Converting plants load heavy film reels onto slitters and printing lines by hand hoist, which takes two people and damages cores. They need a column-mounted pneumatic manipulator arm that lets one operator take a standing reel from a pallet, turn it and slide it onto a machine's shaft. The buyer is a line integrator, who fits each arm to one customer's floor, air supply and machines and wants to set it up without special tools.

It works indoors, two shifts a day, among film dust. Compressed air is the only supply at the station. It is a middle-priced product: cost matters, but less than safe handling. The maker is a special-machinery builder with cutting, machining, welding and painting, and suppliers for castings, forgings, mouldings, heat treatment and plating.

| Need | Target or limit |
|---|---|
| Volume | 40 a year |
| Reel | 150 kg, 530 mm across, 420 mm long, 76.2 mm core bore |
| Reach, column axis to tool axis | 2.7 m at every height, all round |
| Shaft heights | 0.5 to 1.4 m |
| Pallets | 150 mm deck, reels standing two high; lift clear over the stack |
| Turning | bore vertical to horizontal, powered |
| Hand force, raising or lowering | 50 N at most |
| Parked arm | resists 100 N at the tool |
| Grip | holds twice the reel's weight |
| Air failure | no drop; no release of a hanging reel |
| Clear height | 4.6 m |
| Swing behind column axis | 1.0 m |
| Mass without reel | 650 kg |
| Floor | four M20 anchors on a 420 mm square; base within 550 mm square |
| Air | 6.5 to 8 bar, 12 mm hose |
| Standards | EN 14238, ISO 4414 |

The designer's answer:

**A load that hangs off to one side**

The reel weighs 1,472 N, and it can only be held from one end of its core. With the bore level, its middle lies 266 mm from the tilt axis, so the tool carries 1,472 × 0.266 = 392 Nm. A rope balancer would swing until that moment vanished. I need a rigid arm that keeps the tool upright.

A single long arm would serve only a ring around the column. I split the reach: a main arm of 1,350 mm that lifts, then a forearm of 1,570 mm that folds in the horizontal plane. Slew, elbow and swivel move by hand; air moves lift, tilt and grip. Straight out, the tool axis stands 70 + 1,350 + 195 + 1,570 = 3,185 mm from the column axis, and 2,980 mm with the main arm 32 degrees down.

From there the arm swings to 19 degrees up, which gives 1,155 mm of stroke and puts the tilt axis between 0.40 and 1.55 m. Clearing a two-high stack needs 150 + 840 + 476 = 1,466 mm, where 476 mm is the distance from tilt axis to the hanging reel's lower end.

At 32 degrees up the axis would reach 1.83 m, with every button above 2.1 m and the handle's lower bow at 1.97 m. At 19 degrees the bow stops at 1.69 m. The first stop button still rises to 2.14 m, so a second stop and a second down button sit just above the bow, at 1.80 m. The first ones stay, since the bow sinks to 1.69 − 1.15 = 0.54 m.

**Air against weights**

Weights alone cannot follow a load that comes and goes. Balancing the reel at 775 mm behind the pivot would also take 150 × 1,350 / 775 = 261 kg more, and break the mass limit. Air alone has trouble at 6.5 bar. So I share the work.

A 160 mm cylinder with a 40 mm rod pulls the tail down on a 285 mm lever. The reel asks for 1,472 × 1.35 = 1,987 Nm, or 3.7 bar; I estimate 2.1 bar for the empty arm, so the loaded arm floats at 5.8 bar. Twenty steel discs, 230 mm across and 102 kg together, give 776 Nm, worth 1.4 bar. Without them the balance would need 7.2 bar. A 125 mm cylinder would need about 9.5 bar, and a 200 mm one, about 220 mm square, does not fit the 211 mm housing.

The discs sit in two stacks of ten, one on each side of the tail plate, so the tail sweeps only 0.84 m behind the column axis. The tail's eye stands 7 mm above the arm's line to offset the cylinder's lean, so one pressure serves the whole stroke. Taper roller bearings at the arm's pivots and spherical roller bearings in the eyes keep friction off the operator's hand.

**Keeping the tool plumb**

A link 120 mm above the arm's pivots makes a parallelogram. With the forearm straight it pulls up to an estimated 43 kN. Its tube has M30 threads of 2 and 1.5 mm pitch, so one turn changes the length by 0.5 mm and sets the elbow plumb.

With the forearm square to the arm, the same load twists the arm with about 3.9 kNm. Two plates of 200 × 9.5 mm would take this as 36 kN up and down, and bend at the root to 36,000 × 1,350 / 63,500 = 765 MPa. A closed 200 × 100 × 4 mm box sees 3.9 × 10⁶ / (2 × 196 × 96 × 4) = 26 MPa of shear, and it houses the link. Two diaphragms keep it square. The outer one stands just behind the conduit's gland, as near the tube's mouth as that allows.

The forearm is 60.3 × 10 mm tube. On its own it would carry 3.9 × 10⁶ / 17,200 = 227 MPa at its welded root. A 14 mm tie rod above it brings that to an estimated 148 MPa. The rod also has two thread pitches, and sets the swivel plumb. The root weld is ground flush and crack-tested.

At the column, reel and arms make about 7.8 kNm. The upper tube, 165 × 4.5 mm, sees 7.8 × 10⁶ / 88,600 = 88 MPa. The lower one has a 7 mm wall, because the gussets' tips press on it. Two 90 mm bore taper roller bearings, 192 mm over their outer faces, carry the slew.

**Turning and holding the reel**

An 80 mm cylinder beside the post tilts the head through a lever, about 109 mm long with the reel level. At 6.5 bar it gives 355 Nm, short of 392. A 100 mm cylinder would manage, but the grip needs more pressure as well, so I fit an air-driven booster set to 9.5 bar for tilt, grip and brakes. A stop tube leaves 212 mm of stroke, exactly the quarter turn.

With the bore vertical, the reel hangs by friction alone. A 63 mm cylinder pulls an 8 degree wedge with 2.8 kN and drives three toothed jaws outward. After friction I expect at least 9 kN on the core, which holds 3.6 kN at a coefficient of 0.4: 2.4 times the reel. On 6.5 bar it would be 1.7 times. A 73 mm mandrel leaves 3.2 mm in the bore for easy entry.

Each hand-moved axis has a steel disc and the same floating caliper. The slew's linings press with 2.96 kN at 237 mm radius; at a friction of 0.3 that is 421 Nm, or 132 N at full reach. The elbow holds about 149 N at the swivel.

**When the air goes**

Piloted check valves on both lift ports shut the air in, and overspeed valves between them and the cylinder guard against a burst. The grip has its own check valve, and the brakes come on from a reservoir. Release works only while the lift cylinder's own pressure is near the empty balance, which a hanging reel prevents. Up and down fill and bleed the pilot slowly, so no button can switch a step of pressure. The lift has no brake and would float when parked, so the brake toggle also shuts in its air and cuts its buttons.

Supply air climbs the column and passes a rotary union, so the slew is endless. The pilot lines run in conduit through the arm, then down the hollow elbow and swivel spindles. Those joints have stops: about 155 degrees each way at the elbow and 313 in all at the swivel.

**Making forty a year**

Forty a year does not pay for casting patterns. Frames are laser-cut plate and sawn tube, welded; hubs and pins are turned. Bearing seats must be bored after welding, so the arm's root, its fork and the swivel head are bored as short weldments and then joined to their tubes in a jig. Cylinders, bearings, valves, enclosures, buffers and fittings are bought.

The base, with the lower column welded on, is anchored and levelled first. Upper column, slew hub and housing frame follow, then the arm with its elbow head, slid in from the front, the lift cylinder, the forearm and the tool. Each brake caliper goes on once its joint is together; counterweights, hoses and covers come last. Each spindle's bearings are set by a shim under a screwed end plate. Six M8 screws from below release the tool for service.

**Check against the brief**

- Volume: the methods suit 40 a year; not costed.
- Reel: the lift balances 150 kg at 5.8 bar; size and core fit. The balance is met by calculation; the arm's strength isn't shown until its mouth is stiffened.
- Reach: met, 2.98 m at the worst height against 2.7 m, endless slew.
- Shaft heights and pallets: the shaft heights are met, 0.40 to 1.55 m against 0.5 to 1.4 m. Clearing the stack isn't shown: 1,550 − 1,466 = 84 mm are left, less the loaded arm's sag, which is to be worked out and measured; if it takes too much, the upper stop must move. Mandrel and nose fill 333 of the core's 420 mm, so a shaft enters only 87 mm before the grip opens and the reel is pushed across by hand. Its middle lies 210 mm in, so at least 1,472 × 123 / 333 = 544 N then drops on the unloaded arm and the reel can fall: missed. Mandrel and nose must end well short of that middle; the hold on the core is then to be worked out, and the hand-over tested.
- Turning: met, 90 degrees, with 0.95 × 5,027 × 0.1087 = 519 Nm against the reel's 392 Nm, but only with the booster running.
- Hand force: I expect about 20 N from the balance error, plus friction; to be tested.
- Parking: 132 N sideways at the slew, to be tested with real linings. Up and down, the shut-in air holds the arm like a spring, but a check valve still lets air in, so only the squeezed side resists. At the cylinder 100 N becomes 100 × 1,350 / 285 = 474 N. Pushed up from its lowest place, the empty arm squeezes 316 mm of air under the piston by 316 × 474 / (0.1 × 20,100 + 474) = 60 mm, and the tool gives 60 × 1,350 / 285 = 284 mm: missed. Piloted valves that shut both ways must replace the two check valves. With the empty arm at its softest both sides then make 0.31 × 18,850 / 207 + 0.1 × 20,100 / 123 = 45 N/mm at the cylinder and 45 × (285 / 1,350)² = 2.0 N/mm at the tool, so it will resist 100 N, but give about 50 mm. Give and creep are to be tested.
- Grip: 2.4 times; to be tested on the customer's cores, which must also survive the jaws.
- Air failure: valves provided; to be tested. The tilt cylinder has no check valve: if a hose bursts there, a level reel swings down against a throttle. How fast is to be worked out, and whether check valves must be added.
- Clear height: met, about 3.8 m over the conduit with the arm raised, against 4.6 m.
- Swing behind: met, 0.84 m against 1.0 m.
- Mass: the parts add up to about 560 kg, within the 650 kg allowed but above the first estimate of 485 kg; to be weighed.
- Floor: met, 490 mm base against 550 mm, on the given anchors; their hold in the customer's concrete is to be worked out.
- Air: the loaded balance leaves 0.7 bar at the lowest supply, for all losses in filter, valves and hose; to be tested at full lifting speed. The inlet takes the 12 mm hose.
- Standards: to be assessed and tested.
- Two shifts among film dust: rolling bearings are sealed or shielded, and enclosures have gaskets; the tilt's bronze bushes are open. The life of bearings and welds, the forearm's root first, is to be worked out, and the wear of linings and bushes tested.
- Setting up without special tools: open. The link's round lock nut needs a hook spanner; the buyer is to be asked whether one supplied with the arm will do.

Two weak spots must go. The elbow's end stop strikes its caliper, with an estimated 11 kN at 30 degrees a second. That loads the guide posts to about 500 MPa and levers on each M12 screw with 5.5 × 115 / 11.5 = 55 kN, before any twist of the caliper; it needs a test. A torn-off caliper would fall on the operator, so a fixed stop on the elbow hub must take the blow. It has to reach round the disc's rim and still let the forearm in from below; its form, its fastening and the swing it leaves are to be worked out. The swivel's stop strikes its caliper too, and so would the slew's parked stops if moved to their outer holes. Both blows must be calculated before release; until then the slew's stops stay parked. The corners at the arm's mouth are highly stressed with the elbow square, and need strain gauges on the first machine. No diaphragm can stand in the mouth itself, where the link's eye dips in with the arm down. The mouth must be stiffened from outside, and the corners' fatigue life be worked out before any lift.

To the buyer: the model that follows doesn't yet have the shorter mandrel and nose, the elbow's fixed stop, the stiffened mouth or the lift's valves that shut both ways. I won't release an arm before all four are in.

design.py (build123d, millimetres) builds the pieces and their assembly, and ends with product, the parts list, where each made piece names the folder of its shop programs. Its other words: bodies: what moves as one, the first standing still; joins: how the copies of a body hold; joints: a tree, each at 0 in the pose drawn; stops: copies that meet at the end of a range; loops: pins that close a linkage; followers: pushed along until they touch; springs: their two ends; cables: drawn only; order: each copy with the way it comes from, and how far; show: about six seconds of the product at work; stands: false if it is held, hung or bolted down; mounted: what a wall, door or bench holds; in_place: wound, tied or threaded where it sits; carries: the load of its use; yearly: how many are made in a year; spec: the ratings, loads, sizes and flows of such a product; drives: what moves each axis; tools: tool points with their payload; tolerances: datums, sizes and fits that matter, by piece. Part 1 of 6:

FILE: design.py
"""Column-mounted pneumatic reel manipulator for 150 kg, with a tilting core gripper."""

import math
from functools import cache

from build123d import *


# ---------------------------------------------------------------- stock and standard parts
SHIM, SKIN, SHEET, PLATE_5, PLATE_6, PLATE_8 = 0.91, 1.52, 3.04, 4.76, 6.35, 7.94
PLATE_10, PLATE_13, PLATE_16, PLATE_19, PLATE_32 = 9.53, 12.7, 15.88, 19.05, 31.75
PITCH = {4: 0.7, 5: 0.8, 6: 1, 8: 1.25, 10: 1.5, 12: 1.75, 14: 2, 16: 2, 20: 2.5, 24: 3}
CLEAR = {4: 4.5, 5: 5.5, 6: 6.6, 8: 9, 10: 11, 12: 13.5, 16: 17.5, 20: 22, 24: 26}
HEAD = {4: 7, 5: 8.5, 6: 10, 8: 13, 10: 16, 12: 18, 16: 24}  # ISO 4762
KEY = {4: 3, 5: 4, 6: 5, 8: 6, 10: 8, 12: 10, 16: 14}
FLATS = {6: 10, 8: 13, 10: 16, 12: 18, 14: 21, 16: 24, 20: 30, 24: 36, 30: 46, 36: 55}  # ISO 4032
NUT_HIGH = {6: 5.2, 8: 6.8, 10: 8.4, 12: 10.8, 20: 18, 24: 21.5}
THIN_NUT = {8: 4, 14: 7, 16: 8, 20: 10, 24: 12, 30: 15, 36: 14}  # ISO 4035
G_1_8, G_3_8, G_3_4 = (9.728, 0.907), (16.662, 1.337), (26.441, 1.814)  # pipe threads ISO 228: across, pitch
FINE = 1.5  # pitch of cable glands, EN 60423
GLAND_BIG, GLAND_SMALL = 25, 20
POINT = 0.3  # height of a drill's point, in diameters
RUN_OUT = 2.5  # pitches drilled under a blind thread
LEAD_IN = 0.5  # chamfer at the mouth of a pin hole or seat
SLIP = 0.15  # room in a laser-cut or milled hole for what is welded into it
CLINCH_HOLE = 6.4  # for a self-clinching nut M5
# Taper roller bearings, ISO 355: bore, outside, width, width of the cup
SLEW_BEARING, PIVOT_BEARING, SWIVEL_BEARING = (90, 140, 32, 24), (35, 72, 28, 22), (40, 68, 19, 14.5)
LOWER_ELBOW_BEARING, ELBOW_BEARING = (65, 100, 23, 17.5), (55, 90, 23, 17.5)
EYE_BEARING = (35, 72, 28)  # sealed spherical roller bearing
# Cups are pressed in (N7). The load turns with the spindles, so their cones slide on (g6) and can be set. Wrapped bushes sit in H7
CUP_TIGHT, CONE_PLAY, BUSH_TIGHT = 0.03, 0.02, 0.06
SLEW_SEAL, ELBOW_SEAL, SWIVEL_SEAL = (120, 140, 13), (75, 100, 10), (52, 68, 8)  # ISO 6194: bore, outside, width
# An end plate is screwed hard on each spindle, over a shim that is chosen to take the play out of the bearings: across, thick, screw circle, screw
SLEW_END, ELBOW_END, SWIVEL_END = (108, PLATE_10, 70, 8), (70, PLATE_8, 40, 6), (50, PLATE_6, 29, 5)
END_SCREWS, END_SCREW_LONG = 6, {5: 16, 6: 20, 8: 25}
SHOULDER_R, SWIVEL_SHOULDER_R = 1.5, 1  # fillets under the cones

SLEW_POSE, DROOP, ELBOW_POSE, SWIVEL_POSE = -17.5, 5.5, 93.5, 257
LIFT_SWING = (32, 19)  # down, up; the tilt axis rises to 1550
PIVOT_X, PIVOT_Z = 70, 3166
ARM = 1350
LINK_RISE = 120
HEAD_REACH = 195
FOREARM = 1570
TILT_Z = 981
PAYLOAD = 150

# ---------------------------------------------------------------- base and column
BASE, BASE_CORNER = 490, 20
ANCHOR_AT, SPARE_AT, JACK_AT, LEVEL_AT = 210, 200, (145, -205), 110
COLUMN_D, COLUMN_WALL, COLUMN_JOINT, COLUMN_TOP = 165, 4.5, 830, 1900
LOWER_WALL = 7  # the gussets' tips press on the lower section's wall
SPIGOT = 7  # each section reaches into the flange under it
LOWER_COLUMN = COLUMN_JOINT - SPIGOT - 1 - PLATE_19
UPPER_COLUMN = COLUMN_TOP - COLUMN_JOINT - 1
INLET_Z = 70
FLANGE_D, FLANGE_CIRCLE, FLANGE_BOLTS = 250, 212, 8
GUSSET_OUTLINE = [(0, 80, 0), (42, 0, 0), (178, 0, 0), (178, 14, 0), (28, 304, 20), (0, 304, 0)]

# ---------------------------------------------------------------- slew hub
HUB_FOOT, HUB_TOP, FLOOR_Z = COLUMN_TOP, 2137, 2155
HUB_D, HUB_UPPER_D, HUB_WAIST, HUB_RELIEF = 175, 172, 129, (160, 11)  # relief: across, shoulder
SLEW_SEATS = (1957, 2085)
SLEW_SPINDLE_FOOT, SLEW_SPIGOT, PIPE_WAY = SLEW_SEATS[0] - SLEW_BEARING[2] + SHIM, (64, 8), 50
AIR_PIPE, AIR_PIPE_FOOT, AIR_BORE, PIPE_THREAD = 330, HUB_FOOT - PLATE_6 - 10, 12.4, 10
SLEW_CIRCLE, SLEW_SCREWS, HUB_CAP_CIRCLE, UNION_SCREWS = 92, 8, 151, 60
SLEW_DISC_D, PARKED_R, PARKED_AT = 500, 205, (97, 219)
DISC_CIRCLE, SLEW_DISC_SCREWS, KEY_WAY = 196, 8, 16

# ---------------------------------------------------------------- brake calipers, alike on all three axes
# Each floats on two posts: the pad comes down on the disc, and then lifts the caliper until its lower lining bears too. Released, it falls back
CALIPER_DROP, PAD_INSET, PAD_D, LINING = 95, 13, 24, 4
PAD_LIFT, CALIPER_FLOAT = 2, 5  # gap on each side of the disc; room over the caliper
COMPACT, COMPACT_BORE, COMPACT_SHUT, COMPACT_HOLES, COMPACT_ROD, COMPACT_PROUD = 75.5, 63, 49, 56.5, 16, 8  # ISO 21287
COMPACT_SINK, COMPACT_THREAD, COMPACT_PORT = 6, 14, (20, 9)  # port: off the middle, from each end
BRAKE_STROKE, GRIP_STROKE = 10, 25
BRAKE_LONG, GRIP_LONG = COMPACT_SHUT + BRAKE_STROKE, COMPACT_SHUT + GRIP_STROKE
YOKE_WIDE, YOKE_JAW_WIDE, YOKE_TIP, YOKE_BACK, YOKE_ARM, YOKE_R = 72, 60, -14, (21, 40), 18, 8.5
YOKE_TOP, YOKE_THROAT, YOKE_SEAT = CALIPER_FLOAT + BRAKE_LONG, 86, CALIPER_DROP + PLATE_5 + PAD_LIFT + LINING
YOKE_LEG, YOKE_HEEL, YOKE_UNDER = (-66, -38.5), (-25, 80), YOKE_SEAT + YOKE_ARM
YOKE_WINDOW, YOKE_WINDOW_Z = (17, 28, 6), -CALIPER_DROP - 1  # shows how far the linings have worn: high, wide, corner
YOKE_OUTLINE = [(YOKE_LEG[0], -CALIPER_FLOAT, 0), (YOKE_LEG[0], -YOKE_HEEL[1], 0), (YOKE_HEEL[0] - 12, -YOKE_HEEL[1], YOKE_R), (YOKE_HEEL[0], -YOKE_THROAT, 0),
                (YOKE_BACK[0], -YOKE_THROAT, YOKE_R), (YOKE_BACK[0], -YOKE_SEAT, YOKE_R), (YOKE_TIP, -YOKE_SEAT, 0), (YOKE_TIP, -YOKE_UNDER, 0),
                (YOKE_BACK[1], -YOKE_UNDER, 6), (YOKE_BACK[1], -CALIPER_FLOAT, 0)]
# The posts also bear the blow of the end stop, which meets the yoke
GUIDE_D, GUIDE_PLAY, GUIDE_HEAD, GUIDE_THREAD, GUIDES_AT = 24, 0.06, (28, 3), 20, [(sum(YOKE_LEG) / 2, y) for y in (-20, 20)]
GUIDE_SCREW, GUIDE_SCREW_LONG = 12, 30
PAD_HOLDER = CALIPER_DROP - PAD_LIFT - LINING - YOKE_TOP - COMPACT_PROUD
BRACKET_WIDE = 72
BIG_BUFFER, SMALL_BUFFER = (50, 25, 10, 20), (30, 25, 8, 10)  # across, high, stud, stud long
SLEW_DISC_Z = FLOOR_Z - CALIPER_DROP - PLATE_5

# ---------------------------------------------------------------- housing
HOUSE_BACK, HOUSE_TOP = -335, 3597
HOUSE_CHIN, HOUSE_BROW, HOUSE_NOSE = 167, 204, (286, 3262)
BROW_R, NAPE_R = 45, 30
UPRIGHT_IN, SPACER_LONG, SPACER_D = 76, 20.1, 20
UPRIGHT_OUT = UPRIGHT_IN + PLATE_10
HOUSE_HALF = UPRIGHT_OUT + SPACER_LONG
FLOOR_TOP, FLOOR_ENDS = FLOOR_Z + PLATE_13, (-331, 163)
FLOOR_BOSS, FLOOR_BOSS_TOP, UNION_WAY, UNION_RISE = 150, FLOOR_TOP + PLATE_19, 36, 30
UPRIGHT_BACK, UPRIGHT_FRONT, UPRIGHT_EAR = -60, 145, (-98, 3375, 3300)  # ear: x, down to z, run out at z
UPRIGHT_TOP = 3435
UPRIGHT_WINDOWS = [(42, 2425, 115, 340), (42, 2785, 135, 290)]  # x, z, wide, high
UPRIGHT_WAIST = (-10, 3030, 3080)  # behind the pivots: x, run in from z, to z
WEB_X, WEB_HIGH, WEB_WINDOW, FLOOR_WAYS = 130, 620, (164, 112), [(-122, 52), (-100, 52)]
CYLINDER_FOOT, HEEL_R = (-200, 2204), 28
LINK_YOKE, LINK_YOKE_UNDER, LINK_YOKE_LEAN, LINK_YOKE_SLOT = (100, 50), 25, 27, 52
STOPS_AT, STOP_BAR, LIFT_BUFFER = (215, 130), (80, 20), (80, 30, 12, 18)  # over and under the tail
COVER_BAR, BAR_HOLE_OFF, BAR_HOLES = (20, 30), 7, 176
COVER_FROM, FRONT_COVER, BACK_COVER, BAR_INSET = 13, 675, 560, 20
CAP_FLANGE, CAP_LIP = (-298, 160, 76), 22
CAP_UNDER, CAP_POST, CAP_POST_X, CAP_POST_SCREWS = HOUSE_TOP - SHEET, (50, 12, 220), 40, (3392, 3420)
CAP_SCREWS_X, CAP_SCREWS_Y, CAP_SCREW_HOLE = (CAP_POST_X - 14, CAP_POST_X + 14), UPRIGHT_OUT + CAP_POST[1] / 2, 7
CAP_SIDE_SCREWS = [(-285, 3578), (-150, 3578), (0, 3578), (146, 3578), (198, 3538)]
FLOOR_SIDE_SCREWS = [(x, FLOOR_Z + PLATE_13 / 2) for x in (-157, -8)]
FRONT_LEAN = math.degrees(math.atan2(HOUSE_NOSE[0] - HOUSE_CHIN, HOUSE_NOSE[1] - FLOOR_Z))
BROW_LEAN = math.degrees(math.atan2(HOUSE_NOSE[0] - HOUSE_BROW, HOUSE_TOP - HOUSE_NOSE[1]))
CABINET, CABINET_AT = (300, 400, 170), (-10, 2395)
CABINET_SCREWS = [(u, v) for u in (30, -125) for v in (-170, 170)]
CABINET_WAYS = [(-30, -45, 20), (-30, 120, 20), (-85, -45, 20), (-75, 55, GLAND_BIG)]  # supply, lift line, brake and pilot lines, conduit
FILTER_AT, BOOSTER_AT, SELECTOR_AT, DOUBLER_AT = (75, -45), (75, 120), (-60, 0), (-118, 85)
REGULATOR_AT, WATCH_AT, RESERVOIRS_AT = (18, -115), (5, 45), [(-108, -115), (-45, -115)]
RESERVOIR, RESERVOIR_HOLES = (60, 125), 74
BIG_VALVE_HOLES, REGULATOR_HOLES, PILOT_HOLES, DOUBLER_HOLES, PORT_HIGH = 54, 38, 40, 136, 45
BOX_WALL, DOOR_DEEP, GASKET, LOCK_INSET, LOCK_D, WAY_ROOM = 1.5, 15, 3, 35, 20, 13

# ---------------------------------------------------------------- main arm; a runs along it from the main pivot, b across
BEAM_HIGH, BEAM_WIDE, BEAM_WALL, BEAM_CORNER, BEAM_UNDER = 200, 100, 4, 8, 50  # EN 10219
BEAM_TOP, CHEEK_OUT = BEAM_HIGH - BEAM_UNDER, BEAM_WIDE / 2 + PLATE_10
BEAM_FROM, BEAM_TO, FORK_PLATE = 110, ARM - 88, 85
CHEEK_CHIN, CHEEK_KNEE = (150, -122), (372, -BEAM_UNDER)
ROOT_CHEEK_OUTLINE = [(622, BEAM_TOP, 3), (100, BEAM_TOP, 8), (100, 62, 15), (-70, 62, 60), (-70, CHEEK_CHIN[1], 80), (*CHEEK_CHIN, 0), (*CHEEK_KNEE, 0)]
CHEEK_WINDOW = [(168, 10, 10), (342, 10, 10), (455, 90, 8), (168, 90, 10)]
TIP_CHEEK_OUTLINE = [(-200, -BEAM_UNDER, 3), (156, -BEAM_UNDER, 10), (150, 45, 110), (42, BEAM_TOP, 40), (-100, BEAM_TOP, 5), (-100, 2, 20)]
UNDER_PLATE = 215
# The outer diaphragm stands as near the tube's mouth as the conduit's gland lets it, since the fork racks the open end
DIAPHRAGMS_AT, LINK_SLOT, CONDUIT_WAY = (BEAM_FROM + 55, ARM - 138), (52, 74), (20, 32)  # slot: wide, from; way: at, across
# Each pivot's bearings lie against the near side of their fork, and leave room at the far side, which the pivot cap takes up
BOSS_D, BOSS_WAIST, FORK_ROOM = 88, 63, 2
SHIELD, SHIELD_LAND, SHIELD_PROUD = (71.6, 3.2), (44, 0.6), 1.2
BOSS_SEAT = PIVOT_BEARING[2] + SHIELD[1] - SHIELD_PROUD
MAIN_BOSS, TIP_BOSS = (fork - FORK_ROOM - 2 * SHIELD_PROUD for fork in (2 * UPRIGHT_IN, BEAM_WIDE))
LIFT_LEVER, TAIL_HALF, TAIL_NECK, TAIL_EYE, TAIL_RING = 285, 66, 52, (88, 32), 58
# The tail's eye stands above the arm's line, which makes up for the cylinder's lean: one pressure balances the load over the whole stroke
TAIL_EYE_AT, CLEVIS_NOTCH = (-LIFT_LEVER, 7), -30
WEIGHT_AT, WEIGHT_D, WEIGHTS, WEIGHT_STUD, STUD_HOLE, WEIGHT_HOLE = (-775, -40), 230, 10, 420, 25, 27
TAIL_HOLDS = [(-90, -40), (-90, 25), (-375, 25), (-700, -40)]  # screwed down by these on the mill
TAIL_OUTLINE = [(60, 60, 58), (-25, 60, 40), (-50, TAIL_NECK, 40), (-95, TAIL_NECK, 60), (-150, TAIL_HALF, 60), (-370, TAIL_HALF, 200), (-835, 15, 50),
                (-835, -98, 50), (-540, -98, 150), (-367, CLEVIS_NOTCH, 80), (-214, CLEVIS_NOTCH, 10), (-200, -TAIL_HALF, 4), (60, -TAIL_HALF, 58)]
MAIN_PIN_D, LINK_PIN_D, CYLINDER_PIN_D = 35, 35, 30
PIN_PLAY, PIN_HEAD, PIN_CAP, PIN_SHORT, PIN_THREAD = 0.02, (14, 5), (46, 8), 0.4, 20
PIVOT_HOLE, PIVOT_HEAD, PIVOT_NECK, PIVOT_FLOOR, PIVOT_SHIM, PIVOT_THREAD = 45, 55, 9, 9, (22, 32, 1), 24
CYLINDER_SPACER_D = 44
# The levelling link's threads differ in pitch, so a turn of its tube changes its length by 0.5 and sets the elbow plumb
LINK_TUBE, LINK_SET, LINK_THREAD, LINK_PITCHES, LINK_GAP, TOMMY_HOLE = (42, 7), 88, (30, 55), (2, 1.5), 36, (8, 66)
LINK_EYE, LINK_NECK, LINK_RELIEF, LINK_EYE_LONG = 94, (36, 56), (27, 5), 130
LINK_LONG = ARM - 2 * LINK_SET
# The outer lock nut runs close under the arm's top wall, so it is round. KM 6, DIN 981: across, high, slot wide, slot deep
ROUND_NUT = (45, 7, 5, 2)
BEAM_GLAND_A, BEAM_CLIP = ARM - 110, (ARM - 212, 120)
CHEEK_CLIP, BULKHEAD_AT = (120, 38), (ARM - 29, 56)
BULKHEAD, BULKHEAD_GRID, FITTING_D = (70, 112), (28, 23), 12
CLIP_HIGH, CLIP_OFF, CONDUIT = 36, 22, 24
# Cylinders ISO 15552: side, bore, rod, stroke, pin to body, body without stroke, rod proud, thread, thread long
LIFT_CYLINDER = (180, 160, 40, 330, 55, 180, 80, 36, 72)
TILT_CYLINDER = (93, 80, 25, 250, 36, 128, 46, 20, 40)
# A stop tube in the tilt cylinder shortens its stroke to the lever's quarter turn, so its two ends are the stops; the clevis sets the level
TILT_STOP_TUBE, TILT_ROD_EXTRA = 38, 27
LIFT_EYE_WIDE, TILT_EYE_WIDE, TILT_EYE_SLOT = 90, 65, 25.2
SHORT_BUSH, LUG_BUSH = 15, 25  # ISO 3547

# ---------------------------------------------------------------- elbow
TIP_X, TIP_Z = PIVOT_X + ARM * math.cos(math.radians(DROOP)), PIVOT_Z - ARM * math.sin(math.radians(DROOP))
ELBOW_HUB_D, ELBOW_HUB, ELBOW_SEATS, ELBOW_WAISTS = 114, (2920, 3138), (2959, 3093), (91, 82)
ELBOW_DISC_D, ELBOW_DISC_Z, ELBOW_DISC_BORE, CARRIER_D = 290, 2904, 170, 232
ELBOW_DISC_HOLES, ELBOW_BUFFER_R = 36, 132
COLLAR_D, COLLAR_Z, ELBOW_BORE, ELBOW_CAP_CIRCLE = 78, 2838, 24, 102
# The spindle runs on under its collar as the forearm's neck, so the butt weld lies where the tie rod has taken much of the moment
NECK_Z, NECK_R, NECK_SPIGOT = 2766, 6, (40, 15)
HEAD_PLATE_X = HEAD_REACH - math.sqrt((ELBOW_HUB_D / 2) ** 2 - (LINK_GAP / 2) ** 2)
LIFTING_EYE, HEAD_OUT = (108, 126), LINK_GAP / 2 + PLATE_10
HEAD_WEB, HEAD_WEB_Z = 98, (80, -70)
HEAD_PLATE_OUTLINE = [(-60, -60, 50), (HEAD_PLATE_X - 40, -98, 40), (HEAD_PLATE_X, -98, 0), (HEAD_PLATE_X, 92, 0), (132, 92, 0), (132, 150, 22), (84, 150, 22),
                      (84, 92, 14), (38, 92, 14), (38, 156, 35), (-36, 156, 35), (-36, 72, 40), (-60, 30, 40)]

# ---------------------------------------------------------------- forearm and swivel
FOREARM_D, FOREARM_WALL, FOREARM_Z, FOREARM_BEND = 60.3, 10, 2586, 120
FOREARM_DROP = NECK_Z - FOREARM_Z
FOREARM_GLAND_X = 1440
SWIVEL_HUB_D, SWIVEL_HUB, SWIVEL_SEATS, SWIVEL_WAIST = 84, (2518, 2655), (2549, 2617), 61
FOREARM_END, SADDLE_LONG = FOREARM - 190, 162
TIE_D, TIE_EYE, TIE_LUG, TIE_TOP_Z, TIE_END_Z, TIE_THREAD = 14, 14.2, (32, 18), 2862, 2637, 40
TIE_PITCHES = (2, 1.5)  # a turn of the rod shortens it by their difference, and sets the swivel plumb
SWIVEL_GUSSET = (90, 34)
BRACKET_FOOT, BRACKET_OUT, BRACKET_DOWN = 12, 136, 116
SWIVEL_DISC_D, SWIVEL_DISC_Z, SWIVEL_DISC_HOLES, SWIVEL_BUFFER_R, SWIVEL_BUFFER_AT = 254, 2490, 24, 114, 222
TOOL_FLANGE, TOOL_CIRCLE, TOOL_SPIGOT, SWIVEL_BORE = (94, 14), 76, (34, 12), 18
SWIVEL_CAP_CIRCLE, POST_FLANGE_D = 76, 194

# ---------------------------------------------------------------- post and handle; x points to the operator
POST_D, POST_WALL, POST_FOOT = 48.3, 5, 1122
POST_TOP = SWIVEL_DISC_Z - PLATE_10
TOOL_BOX, BOX_Z, BOX_BAR, BOX_SCREWS = (200, 300, 150), 2239, (25, 240), (160, 260)
SADDLE, SADDLE_SCREWS, SADDLE_GAP = (108, 25, 3), 84, 0.5  # long, wide, thick
BOX_WAY, BOX_ENTRY, BOX_GLANDS = 25, 70, [(-62, 38), (-55, 85), (-10, 38), (0, 85)]
TOOL_VALVES_AT, TOOL_REGULATORS_AT = [(28 * k - 70, -60) for k in range(6)], [(-58, 25), (58, 25)]
HANDLE_X, HANDLE_WIDE, HANDLE_TOP, HANDLE_HIGH, HANDLE_D, HANDLE_WALL, HANDLE_BEND = 470, 470, 1901, 775, 26.9, 2.6, 55
RAIL_D, RAIL_WALL, RAIL_Y, RAIL_BACK, RAIL_BEND = 16, 2, 145, 50, 40
HANDLE_BAR, HANDLE_BAR_WALL, HANDLE_BAR_LONG = 35, 2.5, 285
POST_CLAMP, POST_CLAMP_BOLTS, CLAMP_SLIT, CLAMP_TIGHT = (36, 88, 44), 70, 1, 0.05
HANDLE_CLAMP, HANDLE_CLAMP_BOLTS, TOGGLE_SCREWS = (21, 62, 70), (47, 52), 58
HANDLE_PIN = (8, 40)  # spring pin ISO 8752 through clamp and bow
STRAP, STRAP_BOLTS, STRAP_X = (84, 68), (60, 46), 235
BUTTON_BOX, BUTTON_PLATE, BUTTON_SCREWS, BUTTON_OFF = (54, 60, 40), (78, 62), 40, 40
BUTTONS_AT = [(-1, -1, 1574), (-1, -1, 1500), (-1, -1, 1426), (1, -1, 1335), (1, 1, 1500), (-1, -1, 1228),
              (1, 1, 1574), (1, 1, 1228)]  # rail, side of it, height; the last two are the stops
TIES_Z, TIED_AT = (1767, 1521, 1282, 1192), (8, 34)

# ---------------------------------------------------------------- fork, tilt head and core gripper
FORK_IN, FORK_DEEP, FORK_BRIDGE = 40, 80, 40
TRUNNION_D, TRUNNION_HEAD, TRUNNION_IN, TRUNNION_BUSH, TRUNNION_PLAY = 25, (38, 7), 10, 28, 0.6
TILT_EYE, TILT_CRANK, TILT_PIN_D, TILT_BUSH = (100, 1668), (110, -102), 20, 23
TILT_HEAD_X, TILT_HEAD_Z, TILT_HEAD_HALF = (-50, 16), (-108, 44), 39
TILT_LEVER_OUTLINE = [(TILT_HEAD_X[1], -46, 0), (TILT_HEAD_X[1], -106, 0), (70, -124, 40), (132, -124, 21), (132, -80, 21), (70, -80, 20)]
STOP_PLATE_OUTLINE = [(TILT_HEAD_Z[0], -62, 6), (30, -62, 20), (72, -16, 10), (72, 16, 10), (30, 62, 20), (TILT_HEAD_Z[0], 62, 6)]
SENSOR_AT = (-62, 51)
# The mandrel takes a 3 inch core
CORE_BORE, MANDREL_D, MANDREL_LONG, MANDREL_SPIGOT = 76.2, 73, 293, (34, 16)
DRAWBAR_WAY, WEDGE_BORE, WEDGE_BORE_FROM = 22, 44, 168
MANDREL_SCREWS, MANDREL_SCREW_SEAT, MANDREL_RECESS = (48, 20), 30, 11
JAWS, JAW_Z, JAW_LONG, JAW_WIDE, JAW_PLAY, JAW_FOOT, JAW_UNDER = 3, 210, 80, 16, 0.2, 24, 24
# The teeth are crowned to the core, and stand proud of the jaw's ends so that they can bite
JAW_TOP, JAW_LAND, JAW_FILLET = CORE_BORE / 2, 36, 1.5
TOOTH_PITCH, TOOTH_ROOT, TEETH = 4, 2.38, 11
TOOTH_CENTRE = JAW_TOP + math.sqrt(TOOTH_ROOT**2 - (TOOTH_PITCH / 2) ** 2)
RING_AT, RING_GROOVE, RING_FLOOR, JAW_GROOVE_FLOOR, RING = 28, 4.8, 62, 32, (66, 3.5)
WEDGE_ANGLE, WEDGE_FROM, WEDGE_LONG, WEDGE_SMALL, WEDGE_LAND = 8, 184, 68, 29, WEDGE_BORE - 0.08
WEDGE_CONE = (WEDGE_LAND - WEDGE_SMALL) / 2 / math.tan(math.radians(WEDGE_ANGLE))
WEDGE_RELEASE, DRAW_TUBE, DRAWBAR = 11.7, (16, 2.5), 332
DRAW_TUBE_FROM = TILT_HEAD_X[0] - PLATE_6 - TILT_HEAD_X[1] + COMPACT_PROUD + GRIP_STROKE - WEDGE_RELEASE
NOSE_SPIGOT, NOSE_LONG, NOSE_TIP = 14, 40, 40
REEL_D, REEL_LONG = 530, 420

# ---------------------------------------------------------------- sizes of bought units
ANCHOR_PROUD = 52
GLAND_HIGH, GLAND_THREAD, FITTING_HIGH, FITTING_THREAD = 30, 9, 14, 16
GLAND_WAY, GLAND_KNEE = 17, Pos(0, 0, 16) * Rot(0, -45, 0)
CLIP_GROOVE = {14: (12, 1.4), 20: (19, 1.3), 35: (33, 1.6)}  # DIN 6799 and DIN 471: across, wide
VALVE_FOOT, PILOT_HIGH, DOUBLER_HIGH, TOGGLE_HIGH = 6, 30, 50, 24
UNION_FLANGE, UNION_HIGH, SOCKET_HIGH, BANJO_HIGH = 6, 60, 30, 14
LIFT_PORTS, TILT_PORTS, OVERSPEED_LONG, CHECK_OUTLET, ELBOW_HIGH = (538, 85), (54, 396), 34, (32, 22), 11

# ---------------------------------------------------------------- frames of the links
UP, DOWN, AHEAD, BACK, FAR, NEAR = (0, 0, 1), (0, 0, -1), (1, 0, 0), (-1, 0, 0), (0, 1, 0), (0, -1, 0)
LOW = (Align.CENTER, Align.CENTER, Align.MIN)
HIGH = (Align.CENTER, Align.CENTER, Align.MAX)


def at(x, y, z, way=UP, across=None):
    """A place whose z axis points that way."""
    return Plane((x, y, z), x_dir=across or (UP if way in (AHEAD, BACK) else AHEAD), z_dir=way).location


def on_edge(y, thick):
    """A plate that stands in the x-z plane, its middle at y."""
    return at(0, y + thick / 2, 0, NEAR)


def aimed(start, end):
    """A place in the x-z plane at start, its z axis toward end."""
    return Pos(start[0], 0, start[1]) * Rot(0, math.degrees(math.atan2(end[0] - start[0], end[1] - start[1])), 0)


def polar(radius, angle):
    return radius * math.cos(math.radians(angle)), radius * math.sin(math.radians(angle))


def circle_of(diameter, count, first=0):
    return [polar(diameter / 2, first + 360 * k / count) for k in range(count)]


def corners(dx, dy, x=0, y=0):
    return [(x + i * dx / 2, y + j * dy / 2) for i in (-1, 1) for j in (-1, 1)]


GROUND = Location()
HOUSE = Rot(0, 0, SLEW_POSE)
BOOM = HOUSE * Pos(PIVOT_X, 0, PIVOT_Z) * Rot(0, DROOP, 0)
TIP = HOUSE * Pos(TIP_X, 0, TIP_Z)
ELBOW = HOUSE * Pos(TIP_X + HEAD_REACH, 0, 0)
FORE = ELBOW * Rot(0, 0, ELBOW_POSE)
SWIVEL = FORE * Pos(FOREARM, 0, 0)
TOOL = SWIVEL * Rot(0, 0, SWIVEL_POSE)
TILT = TOOL * Pos(0, 0, TILT_Z)
MANDREL = TILT * at(TILT_HEAD_X[0] - PLATE_6, 0, 0, BACK)
LINK = HOUSE * Pos(PIVOT_X, 0, PIVOT_Z + LINK_RISE) * Rot(0, 90 + DROOP, 0)
TAIL_PIN = tuple(Vector(PIVOT_X, PIVOT_Z) + Vector(TAIL_EYE_AT).rotate(Axis.Z, -DROOP))[:2]
CRANK_PIN = (TILT_CRANK[0], TILT_Z + TILT_CRANK[1])
LIFTER, LIFTER_LONG = HOUSE * aimed(CYLINDER_FOOT, TAIL_PIN), math.dist(CYLINDER_FOOT, TAIL_PIN)
TILTER, TILTER_LONG = TOOL * aimed(TILT_EYE, CRANK_PIN), math.dist(TILT_EYE, CRANK_PIN)
TIE_TOP, TIE_END = (COLLAR_D / 2 + TIE_LUG[0], TIE_TOP_Z), (FOREARM - SWIVEL_HUB_D / 2 - TIE_LUG[0], TIE_END_Z)
TIE, TIE_LONG = FORE * aimed(TIE_TOP, TIE_END), math.dist(TIE_TOP, TIE_END)
TIE_ROD = round(TIE_LONG - 4 * TIE_D - 8)
CABINET_FRAME = HOUSE * at(CABINET_AT[0], HOUSE_HALF + SKIN, CABINET_AT[1], FAR, BACK)
BOX_FRAME = TOOL * at(POST_D / 2 + BOX_BAR[0], 0, BOX_Z, AHEAD, FAR)
FRONT_FACE = Pos(HOUSE_CHIN, 0, FLOOR_Z) * Rot(0, FRONT_LEAN, 0)
BACK_FACE = Pos(HOUSE_BACK, 0, FLOOR_Z) * Rot(0, 0, 180)
COVER_BARS = [face * Pos(-SKIN - COVER_BAR[0] / 2, 0, z) for face, long in ((FRONT_FACE, FRONT_COVER), (BACK_FACE, BACK_COVER))
              for z in (COVER_FROM + BAR_INSET, COVER_FROM + long - BAR_HOLE_OFF)]
BAR_SIDE_SCREWS = [(p.X, p.Z) for p in ((bar * Pos(0, 0, BAR_HOLE_OFF)).position for bar in COVER_BARS)]
SIDE_SCREWS = CAP_SIDE_SCREWS + FLOOR_SIDE_SCREWS + BAR_SIDE_SCREWS
CABINET_POSTS = [(CABINET_AT[0] - u, CABINET_AT[1] + v) for u, v in CABINET_SCREWS]
CALIPERS = [frame * Pos(d / 2 - PAD_INSET, 0, z + PLATE_5 + CALIPER_DROP) for frame, d, z in (
    (HOUSE * Rot(0, 0, 180), SLEW_DISC_D, SLEW_DISC_Z), (ELBOW, ELBOW_DISC_D, ELBOW_DISC_Z), (SWIVEL, SWIVEL_DISC_D, SWIVEL_DISC_Z))]
DISC_SPOTS = circle_of(DISC_CIRCLE, SLEW_DISC_SCREWS, 180 / SLEW_DISC_SCREWS)
TOOL_SPOTS = circle_of(TOOL_CIRCLE, 6, 30)
SPINDLE_SPOTS = circle_of(SLEW_CIRCLE, SLEW_SCREWS, 180 / SLEW_SCREWS)
FITTING_SPOTS = [(i * BULKHEAD_GRID[0] / 2, (j - 1.5) * BULKHEAD_GRID[1]) for i in (-1, 1) for j in range(4)]
BRACKET_GRID = BRACKET_DOWN - BULKHEAD[1] / 2 + 4
RAIL_STUB = RAIL_BACK * math.sqrt(2) - HANDLE_D / 2


# ---------------------------------------------------------------- features that many pieces share
def outline(points):
    """A sketch through corners (x, y, radius)."""
    with BuildSketch() as sketch:
        area = sum(a[0] * b[1] - b[0] * a[1] for a, b in zip(points, points[1:] + points[:1]))
        Polygon(*[p[:2] for p in (points if area > 0 else points[::-1])], align=None)
        for x, y, radius in points:
            if radius:
                fillet(sketch.vertices().sort_by_distance((x, y, 0))[0], radius)
    return sketch.sketch


def half_section(outside, inside=(), edge=1.0, start=0, fillets=()):
    """What a turned piece is revolved from: steps (diameter, up to z), or cones (diameter, up to z, diameter there), with lead-in chamfers,
    and fillets (diameter, z, radius)."""

    def side(steps):
        z, points = start, []
        for d, to, *cone in steps:
            points += [Vector(d / 2, z), Vector((cone[0] if cone else d) / 2, to)]
            z = to
        return points

    ring = side(outside) + side(inside or [(0, outside[-1][1])])[::-1]
    ring = [p for p, q in zip(ring, ring[1:] + ring[:1]) if (p - q).length > 1e-6]
    points = []
    for a, p, b in zip(ring[-1:] + ring, ring, ring[1:] + ring[:1]):
        come, go = p - a, b - p
        if p.X > 0 and come.normalized().cross(go.normalized()).Z > 0.99 and min(come.length, go.length) > 2.2 * edge:
            points += [p - come.normalized() * edge, p + go.normalized() * edge]
        else:
            points.append(p)
    with BuildSketch(Plane.XZ) as sketch:
        Polygon(*points, align=None)
        for d, z, radius in fillets:
            fillet(sketch.vertices().sort_by_distance((d / 2, z, 0))[0], radius)
    return sketch.sketch


def holes(spots, d):
    """Round holes in the sketch that is being drawn."""
    with Locations(*spots):
        Circle(d / 2, mode=Mode.SUBTRACT)


def bore(places, d, depth):
    """Flat-ended holes into the part that is being built, against each place's z axis."""
    with Locations(*places):
        Cylinder(d / 2, depth, align=HIGH, mode=Mode.SUBTRACT)


def seat(places, d, depth):
    """Reamed or bored holes, each with its lead-in."""
    bore(places, d, depth)
    with Locations(*places):
        Cone(d / 2, d / 2 + LEAD_IN, LEAD_IN, align=HIGH, mode=Mode.SUBTRACT)


def tapped(places, d, depth):
    """Blind threads, with the core hole and the drill's point under them."""
    core, drilled = round(d - PITCH[d] + 0.01, 1), depth + RUN_OUT * PITCH[d]
    bore(places, d, depth)
    bore(places, core, drilled)
    with Locations(*[place * Pos(0, 0, -drilled) for place in places]):
        Cone(0, core / 2, POINT * core, align=HIGH, mode=Mode.SUBTRACT)


def countersunk(places, d, depth):
    """Through holes for ISO 10642 screws."""
    with Locations(*places):
        CounterSinkHole(CLEAR[d] / 2, 1.12 * d, depth, counter_sink_angle=90)


def tube(d, wall, long):
    with BuildPart() as part:
        with BuildSketch():
            Circle(d / 2)
            Circle(d / 2 - wall, mode=Mode.SUBTRACT)
        extrude(amount=long)
    return part.part


def hub_section(outside, ends, seats, bearings, waist):
    """A hub from z = 0, with a seat for a bearing's cup at each end; waist gives the steps between them."""
    lower, upper = (bearing[1] - CUP_TIGHT for bearing in bearings)
    return half_section(outside, [(lower, seats[0] - ends[0]), *waist, (upper, ends[1] - ends[0])], 0.8)


def end_threads(place, end):
    """The threads for an end plate's screws, in the spindle that is being built."""
    _, _, circle, screw = end
    tapped([place * Pos(x, y) for x, y in circle_of(circle, END_SCREWS)], screw, 2 * screw + 1)


def end_ring(across, thick, way, end):
    """An end plate, or the shim under it."""
    _, _, circle, screw = end
    with BuildPart() as part:
        with BuildSketch():
            Circle(across / 2)
            Circle(way / 2, mode=Mode.SUBTRACT)
            holes(circle_of(circle, END_SCREWS), CLEAR[screw])
        extrude(amount=thick)
    return part.part


# ---------------------------------------------------------------- base and column
@cache
def make_base_plate():
    with BuildPart() as part:
        with BuildSketch():
            RectangleRounded(BASE, BASE, BASE_CORNER)
            holes(corners(2 * ANCHOR_AT, 2 * ANCHOR_AT) + circle_of(2 * SPARE_AT, 4), CLEAR[20])
            holes([Rot(0, 0, 90 * k) * Pos(*JACK_AT) for k in range(4)], 16)
            Circle(COLUMN_D / 2 - 8, mode=Mode.SUBTRACT)  # vent and hand hole
        extrude(amount=PLATE_19)
    return part.part


@cache
def make_gusset():
    with BuildPart() as part:
        extrude(outline(GUSSET_OUTLINE), PLATE_6)
    return part.part


@cache
def make_lower_column():
    with BuildPart() as part:
        add(tube(COLUMN_D, LOWER_WALL, LOWER_COLUMN))
        bore([at(-COLUMN_D / 2, 0, INLET_Z - PLATE_19, BACK)], GLAND_SMALL, 2 * LOWER_WALL)
    return part.part


@cache
def make_upper_column():
    return tube(COLUMN_D, COLUMN_WALL, UPPER_COLUMN)


@cache
def make_column_flange():
    with BuildPart() as part:
        with BuildSketch():
            Circle(FLANGE_D / 2)
            Circle(COLUMN_D / 2 + SLIP, mode=Mode.SUBTRACT)
            holes(circle_of(FLANGE_CIRCLE, FLANGE_BOLTS), CLEAR[12])
        extrude(amount=PLATE_19)
    return part.part


@cache
def make_slew_hub():
    outside = [(COLUMN_D, PLATE_19), (HUB_D, SLEW_DISC_Z - PLATE_8 - HUB_FOOT), (HUB_UPPER_D, HUB_TOP - HUB_FOOT)]
    (low, high), (relief, shoulder) = (z - HUB_FOOT for z in SLEW_SEATS), HUB_RELIEF
    waist = [(HUB_WAIST, low + shoulder), (relief, high - shoulder), (HUB_WAIST, high)]
    with BuildPart() as part:
        revolve(hub_section(outside, (HUB_FOOT, HUB_TOP), SLEW_SEATS, 2 * [SLEW_BEARING], waist), Axis.Z)
        tapped([at(x, y, 0, DOWN) for x, y in circle_of(HUB_CAP_CIRCLE, 4, 45)], 5, 11)
    return part.part


@cache
def make_disc_flange():
    """Welded to the slew hub from below; the brake disc is screwed on it."""
    with BuildPart() as part:
        with BuildSketch():
            Circle(FLANGE_CIRCLE / 2)
            Circle(HUB_UPPER_D / 2 + SLIP, mode=Mode.SUBTRACT)
            holes(circle_of(FLANGE_CIRCLE, FLANGE_BOLTS), KEY_WAY)
            holes(DISC_SPOTS, 6)
        extrude(amount=PLATE_8)
    return part.part


@cache
def make_slew_disc():
    with BuildPart() as part:
        with BuildSketch():
            Circle(SLEW_DISC_D / 2)
            Circle(HUB_UPPER_D / 2 + SLIP, mode=Mode.SUBTRACT)
            # The stops are parked on the inner holes; on the outer ones they limit the slew
            holes([polar(r, a) for r in (PARKED_R, SLEW_DISC_D / 2 - PAD_INSET) for a in PARKED_AT], CLEAR[8])
            holes(circle_of(FLANGE_CIRCLE, FLANGE_BOLTS), KEY_WAY)  # for the key to the flange bolts
            holes(DISC_SPOTS, CLEAR[6])
        extrude(amount=PLATE_5)
    return part.part


@cache
def make_hub_cap():
    """Closes the hub, holds the air pipe, and leads the hub into the column's flange."""
    with BuildPart() as part:
        with BuildSketch():
            Circle(COLUMN_D / 2 - 0.5)
            Circle(G_3_8[0] / 2, mode=Mode.SUBTRACT)
        extrude(amount=PLATE_6)
        countersunk([at(x, y, PLATE_6) for x, y in circle_of(HUB_CAP_CIRCLE, 4, 45)], 5, PLATE_6)
    return part.part


@cache
def make_slew_spindle():
    d, _, wide, _ = SLEW_BEARING
    shoulder, face = (z - SLEW_SPINDLE_FOOT for z in (SLEW_SEATS[1] + wide, FLOOR_Z))
    top = face + SLEW_SPIGOT[1]
    outside = [(d - CONE_PLAY, shoulder), (d + 14, shoulder + 3), (SLEW_SEAL[0], face), (SLEW_SPIGOT[0], top)]
    with BuildPart() as part:
        revolve(half_section(outside, [(PIPE_WAY, top)], 0.8, fillets=[(d, shoulder, SHOULDER_R)]), Axis.Z)
        tapped([at(x, y, face) for x, y in SPINDLE_SPOTS], 12, 22)
        end_threads(at(0, 0, 0, DOWN), SLEW_END)
    return part.part


@cache
def make_slew_end_plate():
    return end_ring(*SLEW_END[:2], PIPE_WAY, SLEW_END)


@cache
def make_slew_shim():
    return end_ring(SLEW_BEARING[0] - 1, SHIM, PIPE_WAY, SLEW_END)


# ---------------------------------------------------------------- housing
@cache
def make_floor_plate():
    caliper_x = PAD_INSET - SLEW_DISC_D / 2
    with BuildPart() as part:
        with BuildSketch():
            with Locations((sum(FLOOR_ENDS) / 2, 0)):
                RectangleRounded(FLOOR_ENDS[1] - FLOOR_ENDS[0], 2 * HOUSE_HALF, 3)
            Circle(SLEW_SPIGOT[0] / 2 + SLIP, mode=Mode.SUBTRACT)
            holes(SPINDLE_SPOTS, CLEAR[12])
            holes([(caliper_x - x, y) for x, y in GUIDES_AT], CLEAR[GUIDE_SCREW])
            holes(FLOOR_WAYS, FITTING_D)  # for the brake's lines
        extrude(amount=PLATE_13)
        tapped([at(x, y * HOUSE_HALF, z - FLOOR_Z, (0, y, 0)) for x, z in FLOOR_SIDE_SCREWS for y in (-1, 1)], 5, 11)
    return part.part


@cache
def make_floor_boss():
    """Leads the arm's moment from the uprights into the spindle's screws, and carries the rotary union."""
    with BuildPart() as part:
        with BuildSketch():
            Rectangle(FLOOR_BOSS, 2 * UPRIGHT_IN)
            Circle(UNION_WAY / 2, mode=Mode.SUBTRACT)
            holes(SPINDLE_SPOTS, CLEAR[12])
        extrude(amount=PLATE_19)
        tapped([at(x, y, PLATE_19) for x, y in circle_of(UNION_SCREWS, 2)], 5, 10)
    return part.part


@cache
def make_upright():
    heel_x, heel_z = CYLINDER_FOOT[0] - HEEL_R, CYLINDER_FOOT[1] + HEEL_R
    ear_x, ear_z, run_out = UPRIGHT_EAR
    waist_x, waist_from, waist_to = UPRIGHT_WAIST
    shape = [(heel_x, FLOOR_TOP, 0), (UPRIGHT_FRONT, FLOOR_TOP, 0), (UPRIGHT_FRONT, UPRIGHT_TOP, 10), (ear_x, UPRIGHT_TOP, 20), (ear_x, ear_z, 30),
             (waist_x, run_out, 60), (waist_x, waist_to, 60), (UPRIGHT_BACK, waist_from, 30), (UPRIGHT_BACK, heel_z, 40), (heel_x, heel_z, HEEL_R - 2)]
    with BuildPart() as part:
        with BuildSketch():
            add(outline(shape))
            for x, z, wide, high in UPRIGHT_WINDOWS:
                with Locations((x, z)):
                    RectangleRounded(wide, high, 30, mode=Mode.SUBTRACT)
            holes(CABINET_POSTS + [(CAP_POST_X, z) for z in CAP_POST_SCREWS], 8)
        extrude(amount=PLATE_10)
        for spot, d in (((PIVOT_X, PIVOT_Z), PIVOT_HOLE), ((PIVOT_X, PIVOT_Z + LINK_RISE), LINK_PIN_D), (CYLINDER_FOOT, CYLINDER_PIN_D)):
            seat([at(*spot, PLATE_10)], d, PLATE_10)
    return part.part


@cache
def make_cap_post():
    with BuildPart() as part:
        Box(*CAP_POST, align=HIGH)
        bore([at(0, CAP_POST[1] / 2, z - CAP_UNDER, FAR) for z in CAP_POST_SCREWS], CLEAR[8], CAP_POST[1])
        tapped([at(x - CAP_POST_X, 0, 0) for x in CAP_SCREWS_X], 6, 12)
    return part.part


@cache
def make_frame_web():
    with BuildPart() as part:
        with BuildSketch():
            Rectangle(WEB_HIGH, 2 * UPRIGHT_IN, align=(Align.MIN, Align.CENTER))
            with Locations((WEB_HIGH / 2, 0)), GridLocations(WEB_WINDOW[0] + 30, 0, 3, 1):
                RectangleRounded(*WEB_WINDOW, 30, mode=Mode.SUBTRACT)
        extrude(amount=PLATE_5)
    return part.part


def sleeve(outside, inside, long, edge=0.6):
    with BuildPart() as part:
        revolve(half_section([(outside, long)], [(inside, long)], edge), Axis.Z)
    return part.part


@cache
def make_link_yoke():
    """Spans the uprights and bears the link's pin close to the eye, which swings in its slot."""
    high, thick = LINK_YOKE
    with BuildPart() as part:
        with BuildSketch():
            with Locations((-LINK_YOKE_UNDER, 0)):
                Rectangle(high, 2 * UPRIGHT_IN, align=(Align.MIN, Align.CENTER))
            RectangleRounded(2 * LINK_YOKE_SLOT, LINK_GAP, YOKE_R, mode=Mode.SUBTRACT)
        extrude(amount=thick / 2, both=True)
        seat([at(0, UPRIGHT_IN, 0, FAR)], LINK_PIN_D, 2 * UPRIGHT_IN)
    return part.part


@cache
def make_stop_bar():
    with BuildPart() as part:
        Box(STOP_BAR[0], 2 * UPRIGHT_IN, STOP_BAR[1], align=HIGH)
        bore([at(0, 0, 0)], LIFT_BUFFER[2], STOP_BAR[1])
    return part.part


def side_cover(cabinet):
    shape = [(HOUSE_BACK, FLOOR_Z, 15), (HOUSE_CHIN, FLOOR_Z, 15), (*HOUSE_NOSE, 150), (HOUSE_BROW, HOUSE_TOP, BROW_R), (HOUSE_BACK, HOUSE_TOP, NAPE_R)]
    with BuildPart() as part:
        with BuildSketch():
            add(outline(shape))
            holes(SIDE_SCREWS, CLEAR[5] + 0.5)
            if cabinet:
                holes(CABINET_POSTS, CLEAR[8])
                for u, v, d in CABINET_WAYS:
                    holes([(CABINET_AT[0] - u, CABINET_AT[1] + v)], d + WAY_ROOM)
        extrude(amount=SKIN)
    return part.part


@cache
def make_near_cover():
    return side_cover(cabinet=False)


@cache
def make_far_cover():
    return side_cover(cabinet=True)


def end_cover(long):
    with BuildPart() as part:
        with BuildSketch():
            RectangleRounded(long, 2 * HOUSE_HALF - 1, 3, align=(Align.MIN, Align.CENTER))
            holes([(x, y * BAR_HOLES / 2) for x in (BAR_INSET - BAR_HOLE_OFF, long - 2 * BAR_HOLE_OFF) for y in (-1, 1)], CLEAR[5] + 0.5)
        extrude(amount=SKIN)
    return part.part


@cache
def make_front_cover():
    return end_cover(FRONT_COVER)


@cache
def make_back_cover():
    return end_cover(BACK_COVER)

@cache
def make_cover_bar():
    with BuildPart() as part:
        Box(COVER_BAR[0], 2 * HOUSE_HALF, COVER_BAR[1])
        tapped([at(0, y * HOUSE_HALF, BAR_HOLE_OFF, (0, y, 0)) for y in (-1, 1)], 5, 12)
        tapped([at(COVER_BAR[0] / 2, y * BAR_HOLES / 2, -BAR_HOLE_OFF, AHEAD) for y in (-1, 1)], 5, 12)
    return part.part


CAP_BEND = 3.5  # inside radius of the side flanges
CAP_FLANGE_OUTLINE = [(CAP_FLANGE[0], HOUSE_TOP - SHEET - CAP_BEND, 0), (CAP_FLANGE[0], HOUSE_TOP - CAP_FLANGE[2], 4), (214, HOUSE_TOP - CAP_FLANGE[2], 4),
                      (205, 3556, 4), (CAP_FLANGE[1], 3572, 0), (CAP_FLANGE[1], HOUSE_TOP - SHEET - CAP_BEND, 0)]
CAP_FLAT = (HOUSE_BACK + NAPE_R, HOUSE_BROW - BROW_R * math.tan(math.radians(90 - BROW_LEAN) / 2))


def bend_section(centre, inside, start, angle, leg):
    """A bend of sheet that turns from start through angle about centre, with the straight leg after it."""
    inner, outer = ([Vector(*centre) + Vector(*polar(r, start + angle * k / 2)) for k in range(3)] for r in (inside, inside + SHEET))
    run = Vector(*polar(leg, start + angle + math.copysign(90, angle)))
    with BuildSketch() as sketch:
        with BuildLine():
            ThreePointArc(*inner)
            ThreePointArc(*outer)
            Line(inner[0], outer[0])
            Polyline(inner[2], *([inner[2] + run, outer[2] + run] if leg else []), outer[2])
        make_face()
    return sketch.sketch


@cache
def make_top_cap():
    flat_half, flange_z = HOUSE_HALF - SHEET - CAP_BEND, HOUSE_TOP - SHEET - CAP_BEND
    with BuildPart() as part:
        with BuildSketch(Plane.XY.offset(CAP_UNDER)):
            with Locations((CAP_FLAT[0], 0)):
                Rectangle(CAP_FLAT[1] - CAP_FLAT[0], 2 * flat_half, align=(Align.MIN, Align.CENTER))
            holes([(x, y * CAP_SCREWS_Y) for x in CAP_SCREWS_X for y in (-1, 1)], CAP_SCREW_HOLE)
        extrude(amount=SHEET)
        extrude(Plane.XZ * bend_section((CAP_FLAT[1], HOUSE_TOP - BROW_R), BROW_R - SHEET, 90, BROW_LEAN - 90, CAP_LIP), flat_half, both=True)
        extrude(Plane.XZ * bend_section((CAP_FLAT[0], HOUSE_TOP - NAPE_R), NAPE_R - SHEET, 90, 90, CAP_LIP), flat_half, both=True)
        for side in (-1, 1):
            fold = bend_section((side * flat_half, flange_z), CAP_BEND, 90, -side * 90, 0)
            extrude(Plane.YZ.offset(CAP_FLANGE[0]) * fold, CAP_FLANGE[1] - CAP_FLANGE[0], dir=AHEAD)
            extrude(at(0, side * HOUSE_HALF, 0, NEAR) * outline(CAP_FLANGE_OUTLINE), SHEET, dir=(0, -side, 0))
            bore([at(x, side * HOUSE_HALF, z, (0, side, 0)) for x, z in CAP_SIDE_SCREWS], CLINCH_HOLE, SHEET)
    return part.part


@cache
def make_spacer():
    return sleeve(SPACER_D, CLEAR[8], SPACER_LONG)


def valve_screws(spot, apart):
    return [(spot[0] + side * apart / 2, spot[1]) for side in (-1, 1)]


BIG_VALVE_SCREWS = [(u, v + 18) for spot in (FILTER_AT, BOOSTER_AT) for u, v in valve_screws(spot, BIG_VALVE_HOLES)]
REGULATOR_SCREWS = [[(u, v + 18) for spot in spots for u, v in valve_screws(spot, REGULATOR_HOLES)] for spots in ([REGULATOR_AT], TOOL_REGULATORS_AT)]
PILOT_SCREWS = valve_screws(SELECTOR_AT, PILOT_HOLES) + valve_screws(WATCH_AT, PILOT_HOLES)
DOUBLER_SCREWS = [(DOUBLER_AT[0], DOUBLER_AT[1] + side * DOUBLER_HOLES / 2) for side in (-1, 1)]
RESERVOIR_SCREWS = [(u, v + side * RESERVOIR_HOLES / 2) for u, v in RESERVOIRS_AT for side in (-1, 1)]
CABINET_VALVE_SCREWS = BIG_VALVE_SCREWS + REGULATOR_SCREWS[0] + PILOT_SCREWS + DOUBLER_SCREWS + RESERVOIR_SCREWS
TOOL_VALVE_SCREWS = [(u, v + side * PILOT_HOLES / 2) for u, v in TOOL_VALVES_AT for side in (-1, 1)] + REGULATOR_SCREWS[1]


def valve_plate(box, mounts, ways, screws):
    with BuildPart() as part:
        with BuildSketch():
            RectangleRounded(box[0] - 16, box[1] - 16, 5)
            holes(mounts, CLEAR[8])
            for u, v, d in ways:
                holes([(u, v)], d)
            holes(screws, 4)
        extrude(amount=PLATE_5)
    return part.part


@cache
def make_cabinet_plate():
    return valve_plate(CABINET, CABINET_SCREWS, CABINET_WAYS, CABINET_VALVE_SCREWS)


# ---------------------------------------------------------------- pins; each is drawn tight by a cap and an end screw
def headed_pin(d, grip):
    long = grip - PIN_SHORT
    with BuildPart() as part:
        revolve(half_section([(d + PIN_HEAD[0], 0), (d - PIN_PLAY, long)], start=-PIN_HEAD[1]), Axis.Z)
        tapped([at(0, 0, long)], 10, PIN_THREAD)
    return part.part


def pivot_pin(grip):
    """Its neck sits in the fork's near side, and its end in the pivot cap, on a shim that is chosen to take the play out of the bearings."""
    long = grip - PIVOT_SHIM[2]
    with BuildPart() as part:
        revolve(half_section([(PIVOT_HEAD, 0), (PIVOT_HOLE - PIN_PLAY, PIVOT_NECK), (MAIN_PIN_D - PIN_PLAY, long)], start=-PIN_HEAD[1]), Axis.Z)
        tapped([at(0, 0, long)], 12, PIVOT_THREAD)
    return part.part


@cache
def make_main_pin():
    return pivot_pin(2 * UPRIGHT_OUT)


@cache
def make_link_pin():
    return headed_pin(LINK_PIN_D, 2 * UPRIGHT_OUT)


@cache
def make_cylinder_pin():
    return headed_pin(CYLINDER_PIN_D, 2 * UPRIGHT_OUT)


@cache
def make_tip_pin():
    return pivot_pin(2 * CHEEK_OUT)


@cache
def make_head_pin():
    return headed_pin(LINK_PIN_D, 2 * HEAD_OUT)


@cache
def make_pin_cap():
    with BuildPart() as part:
        revolve(half_section([PIN_CAP]), Axis.Z)
        countersunk([at(0, 0, PIN_CAP[1])], 10, PIN_CAP[1])
    return part.part
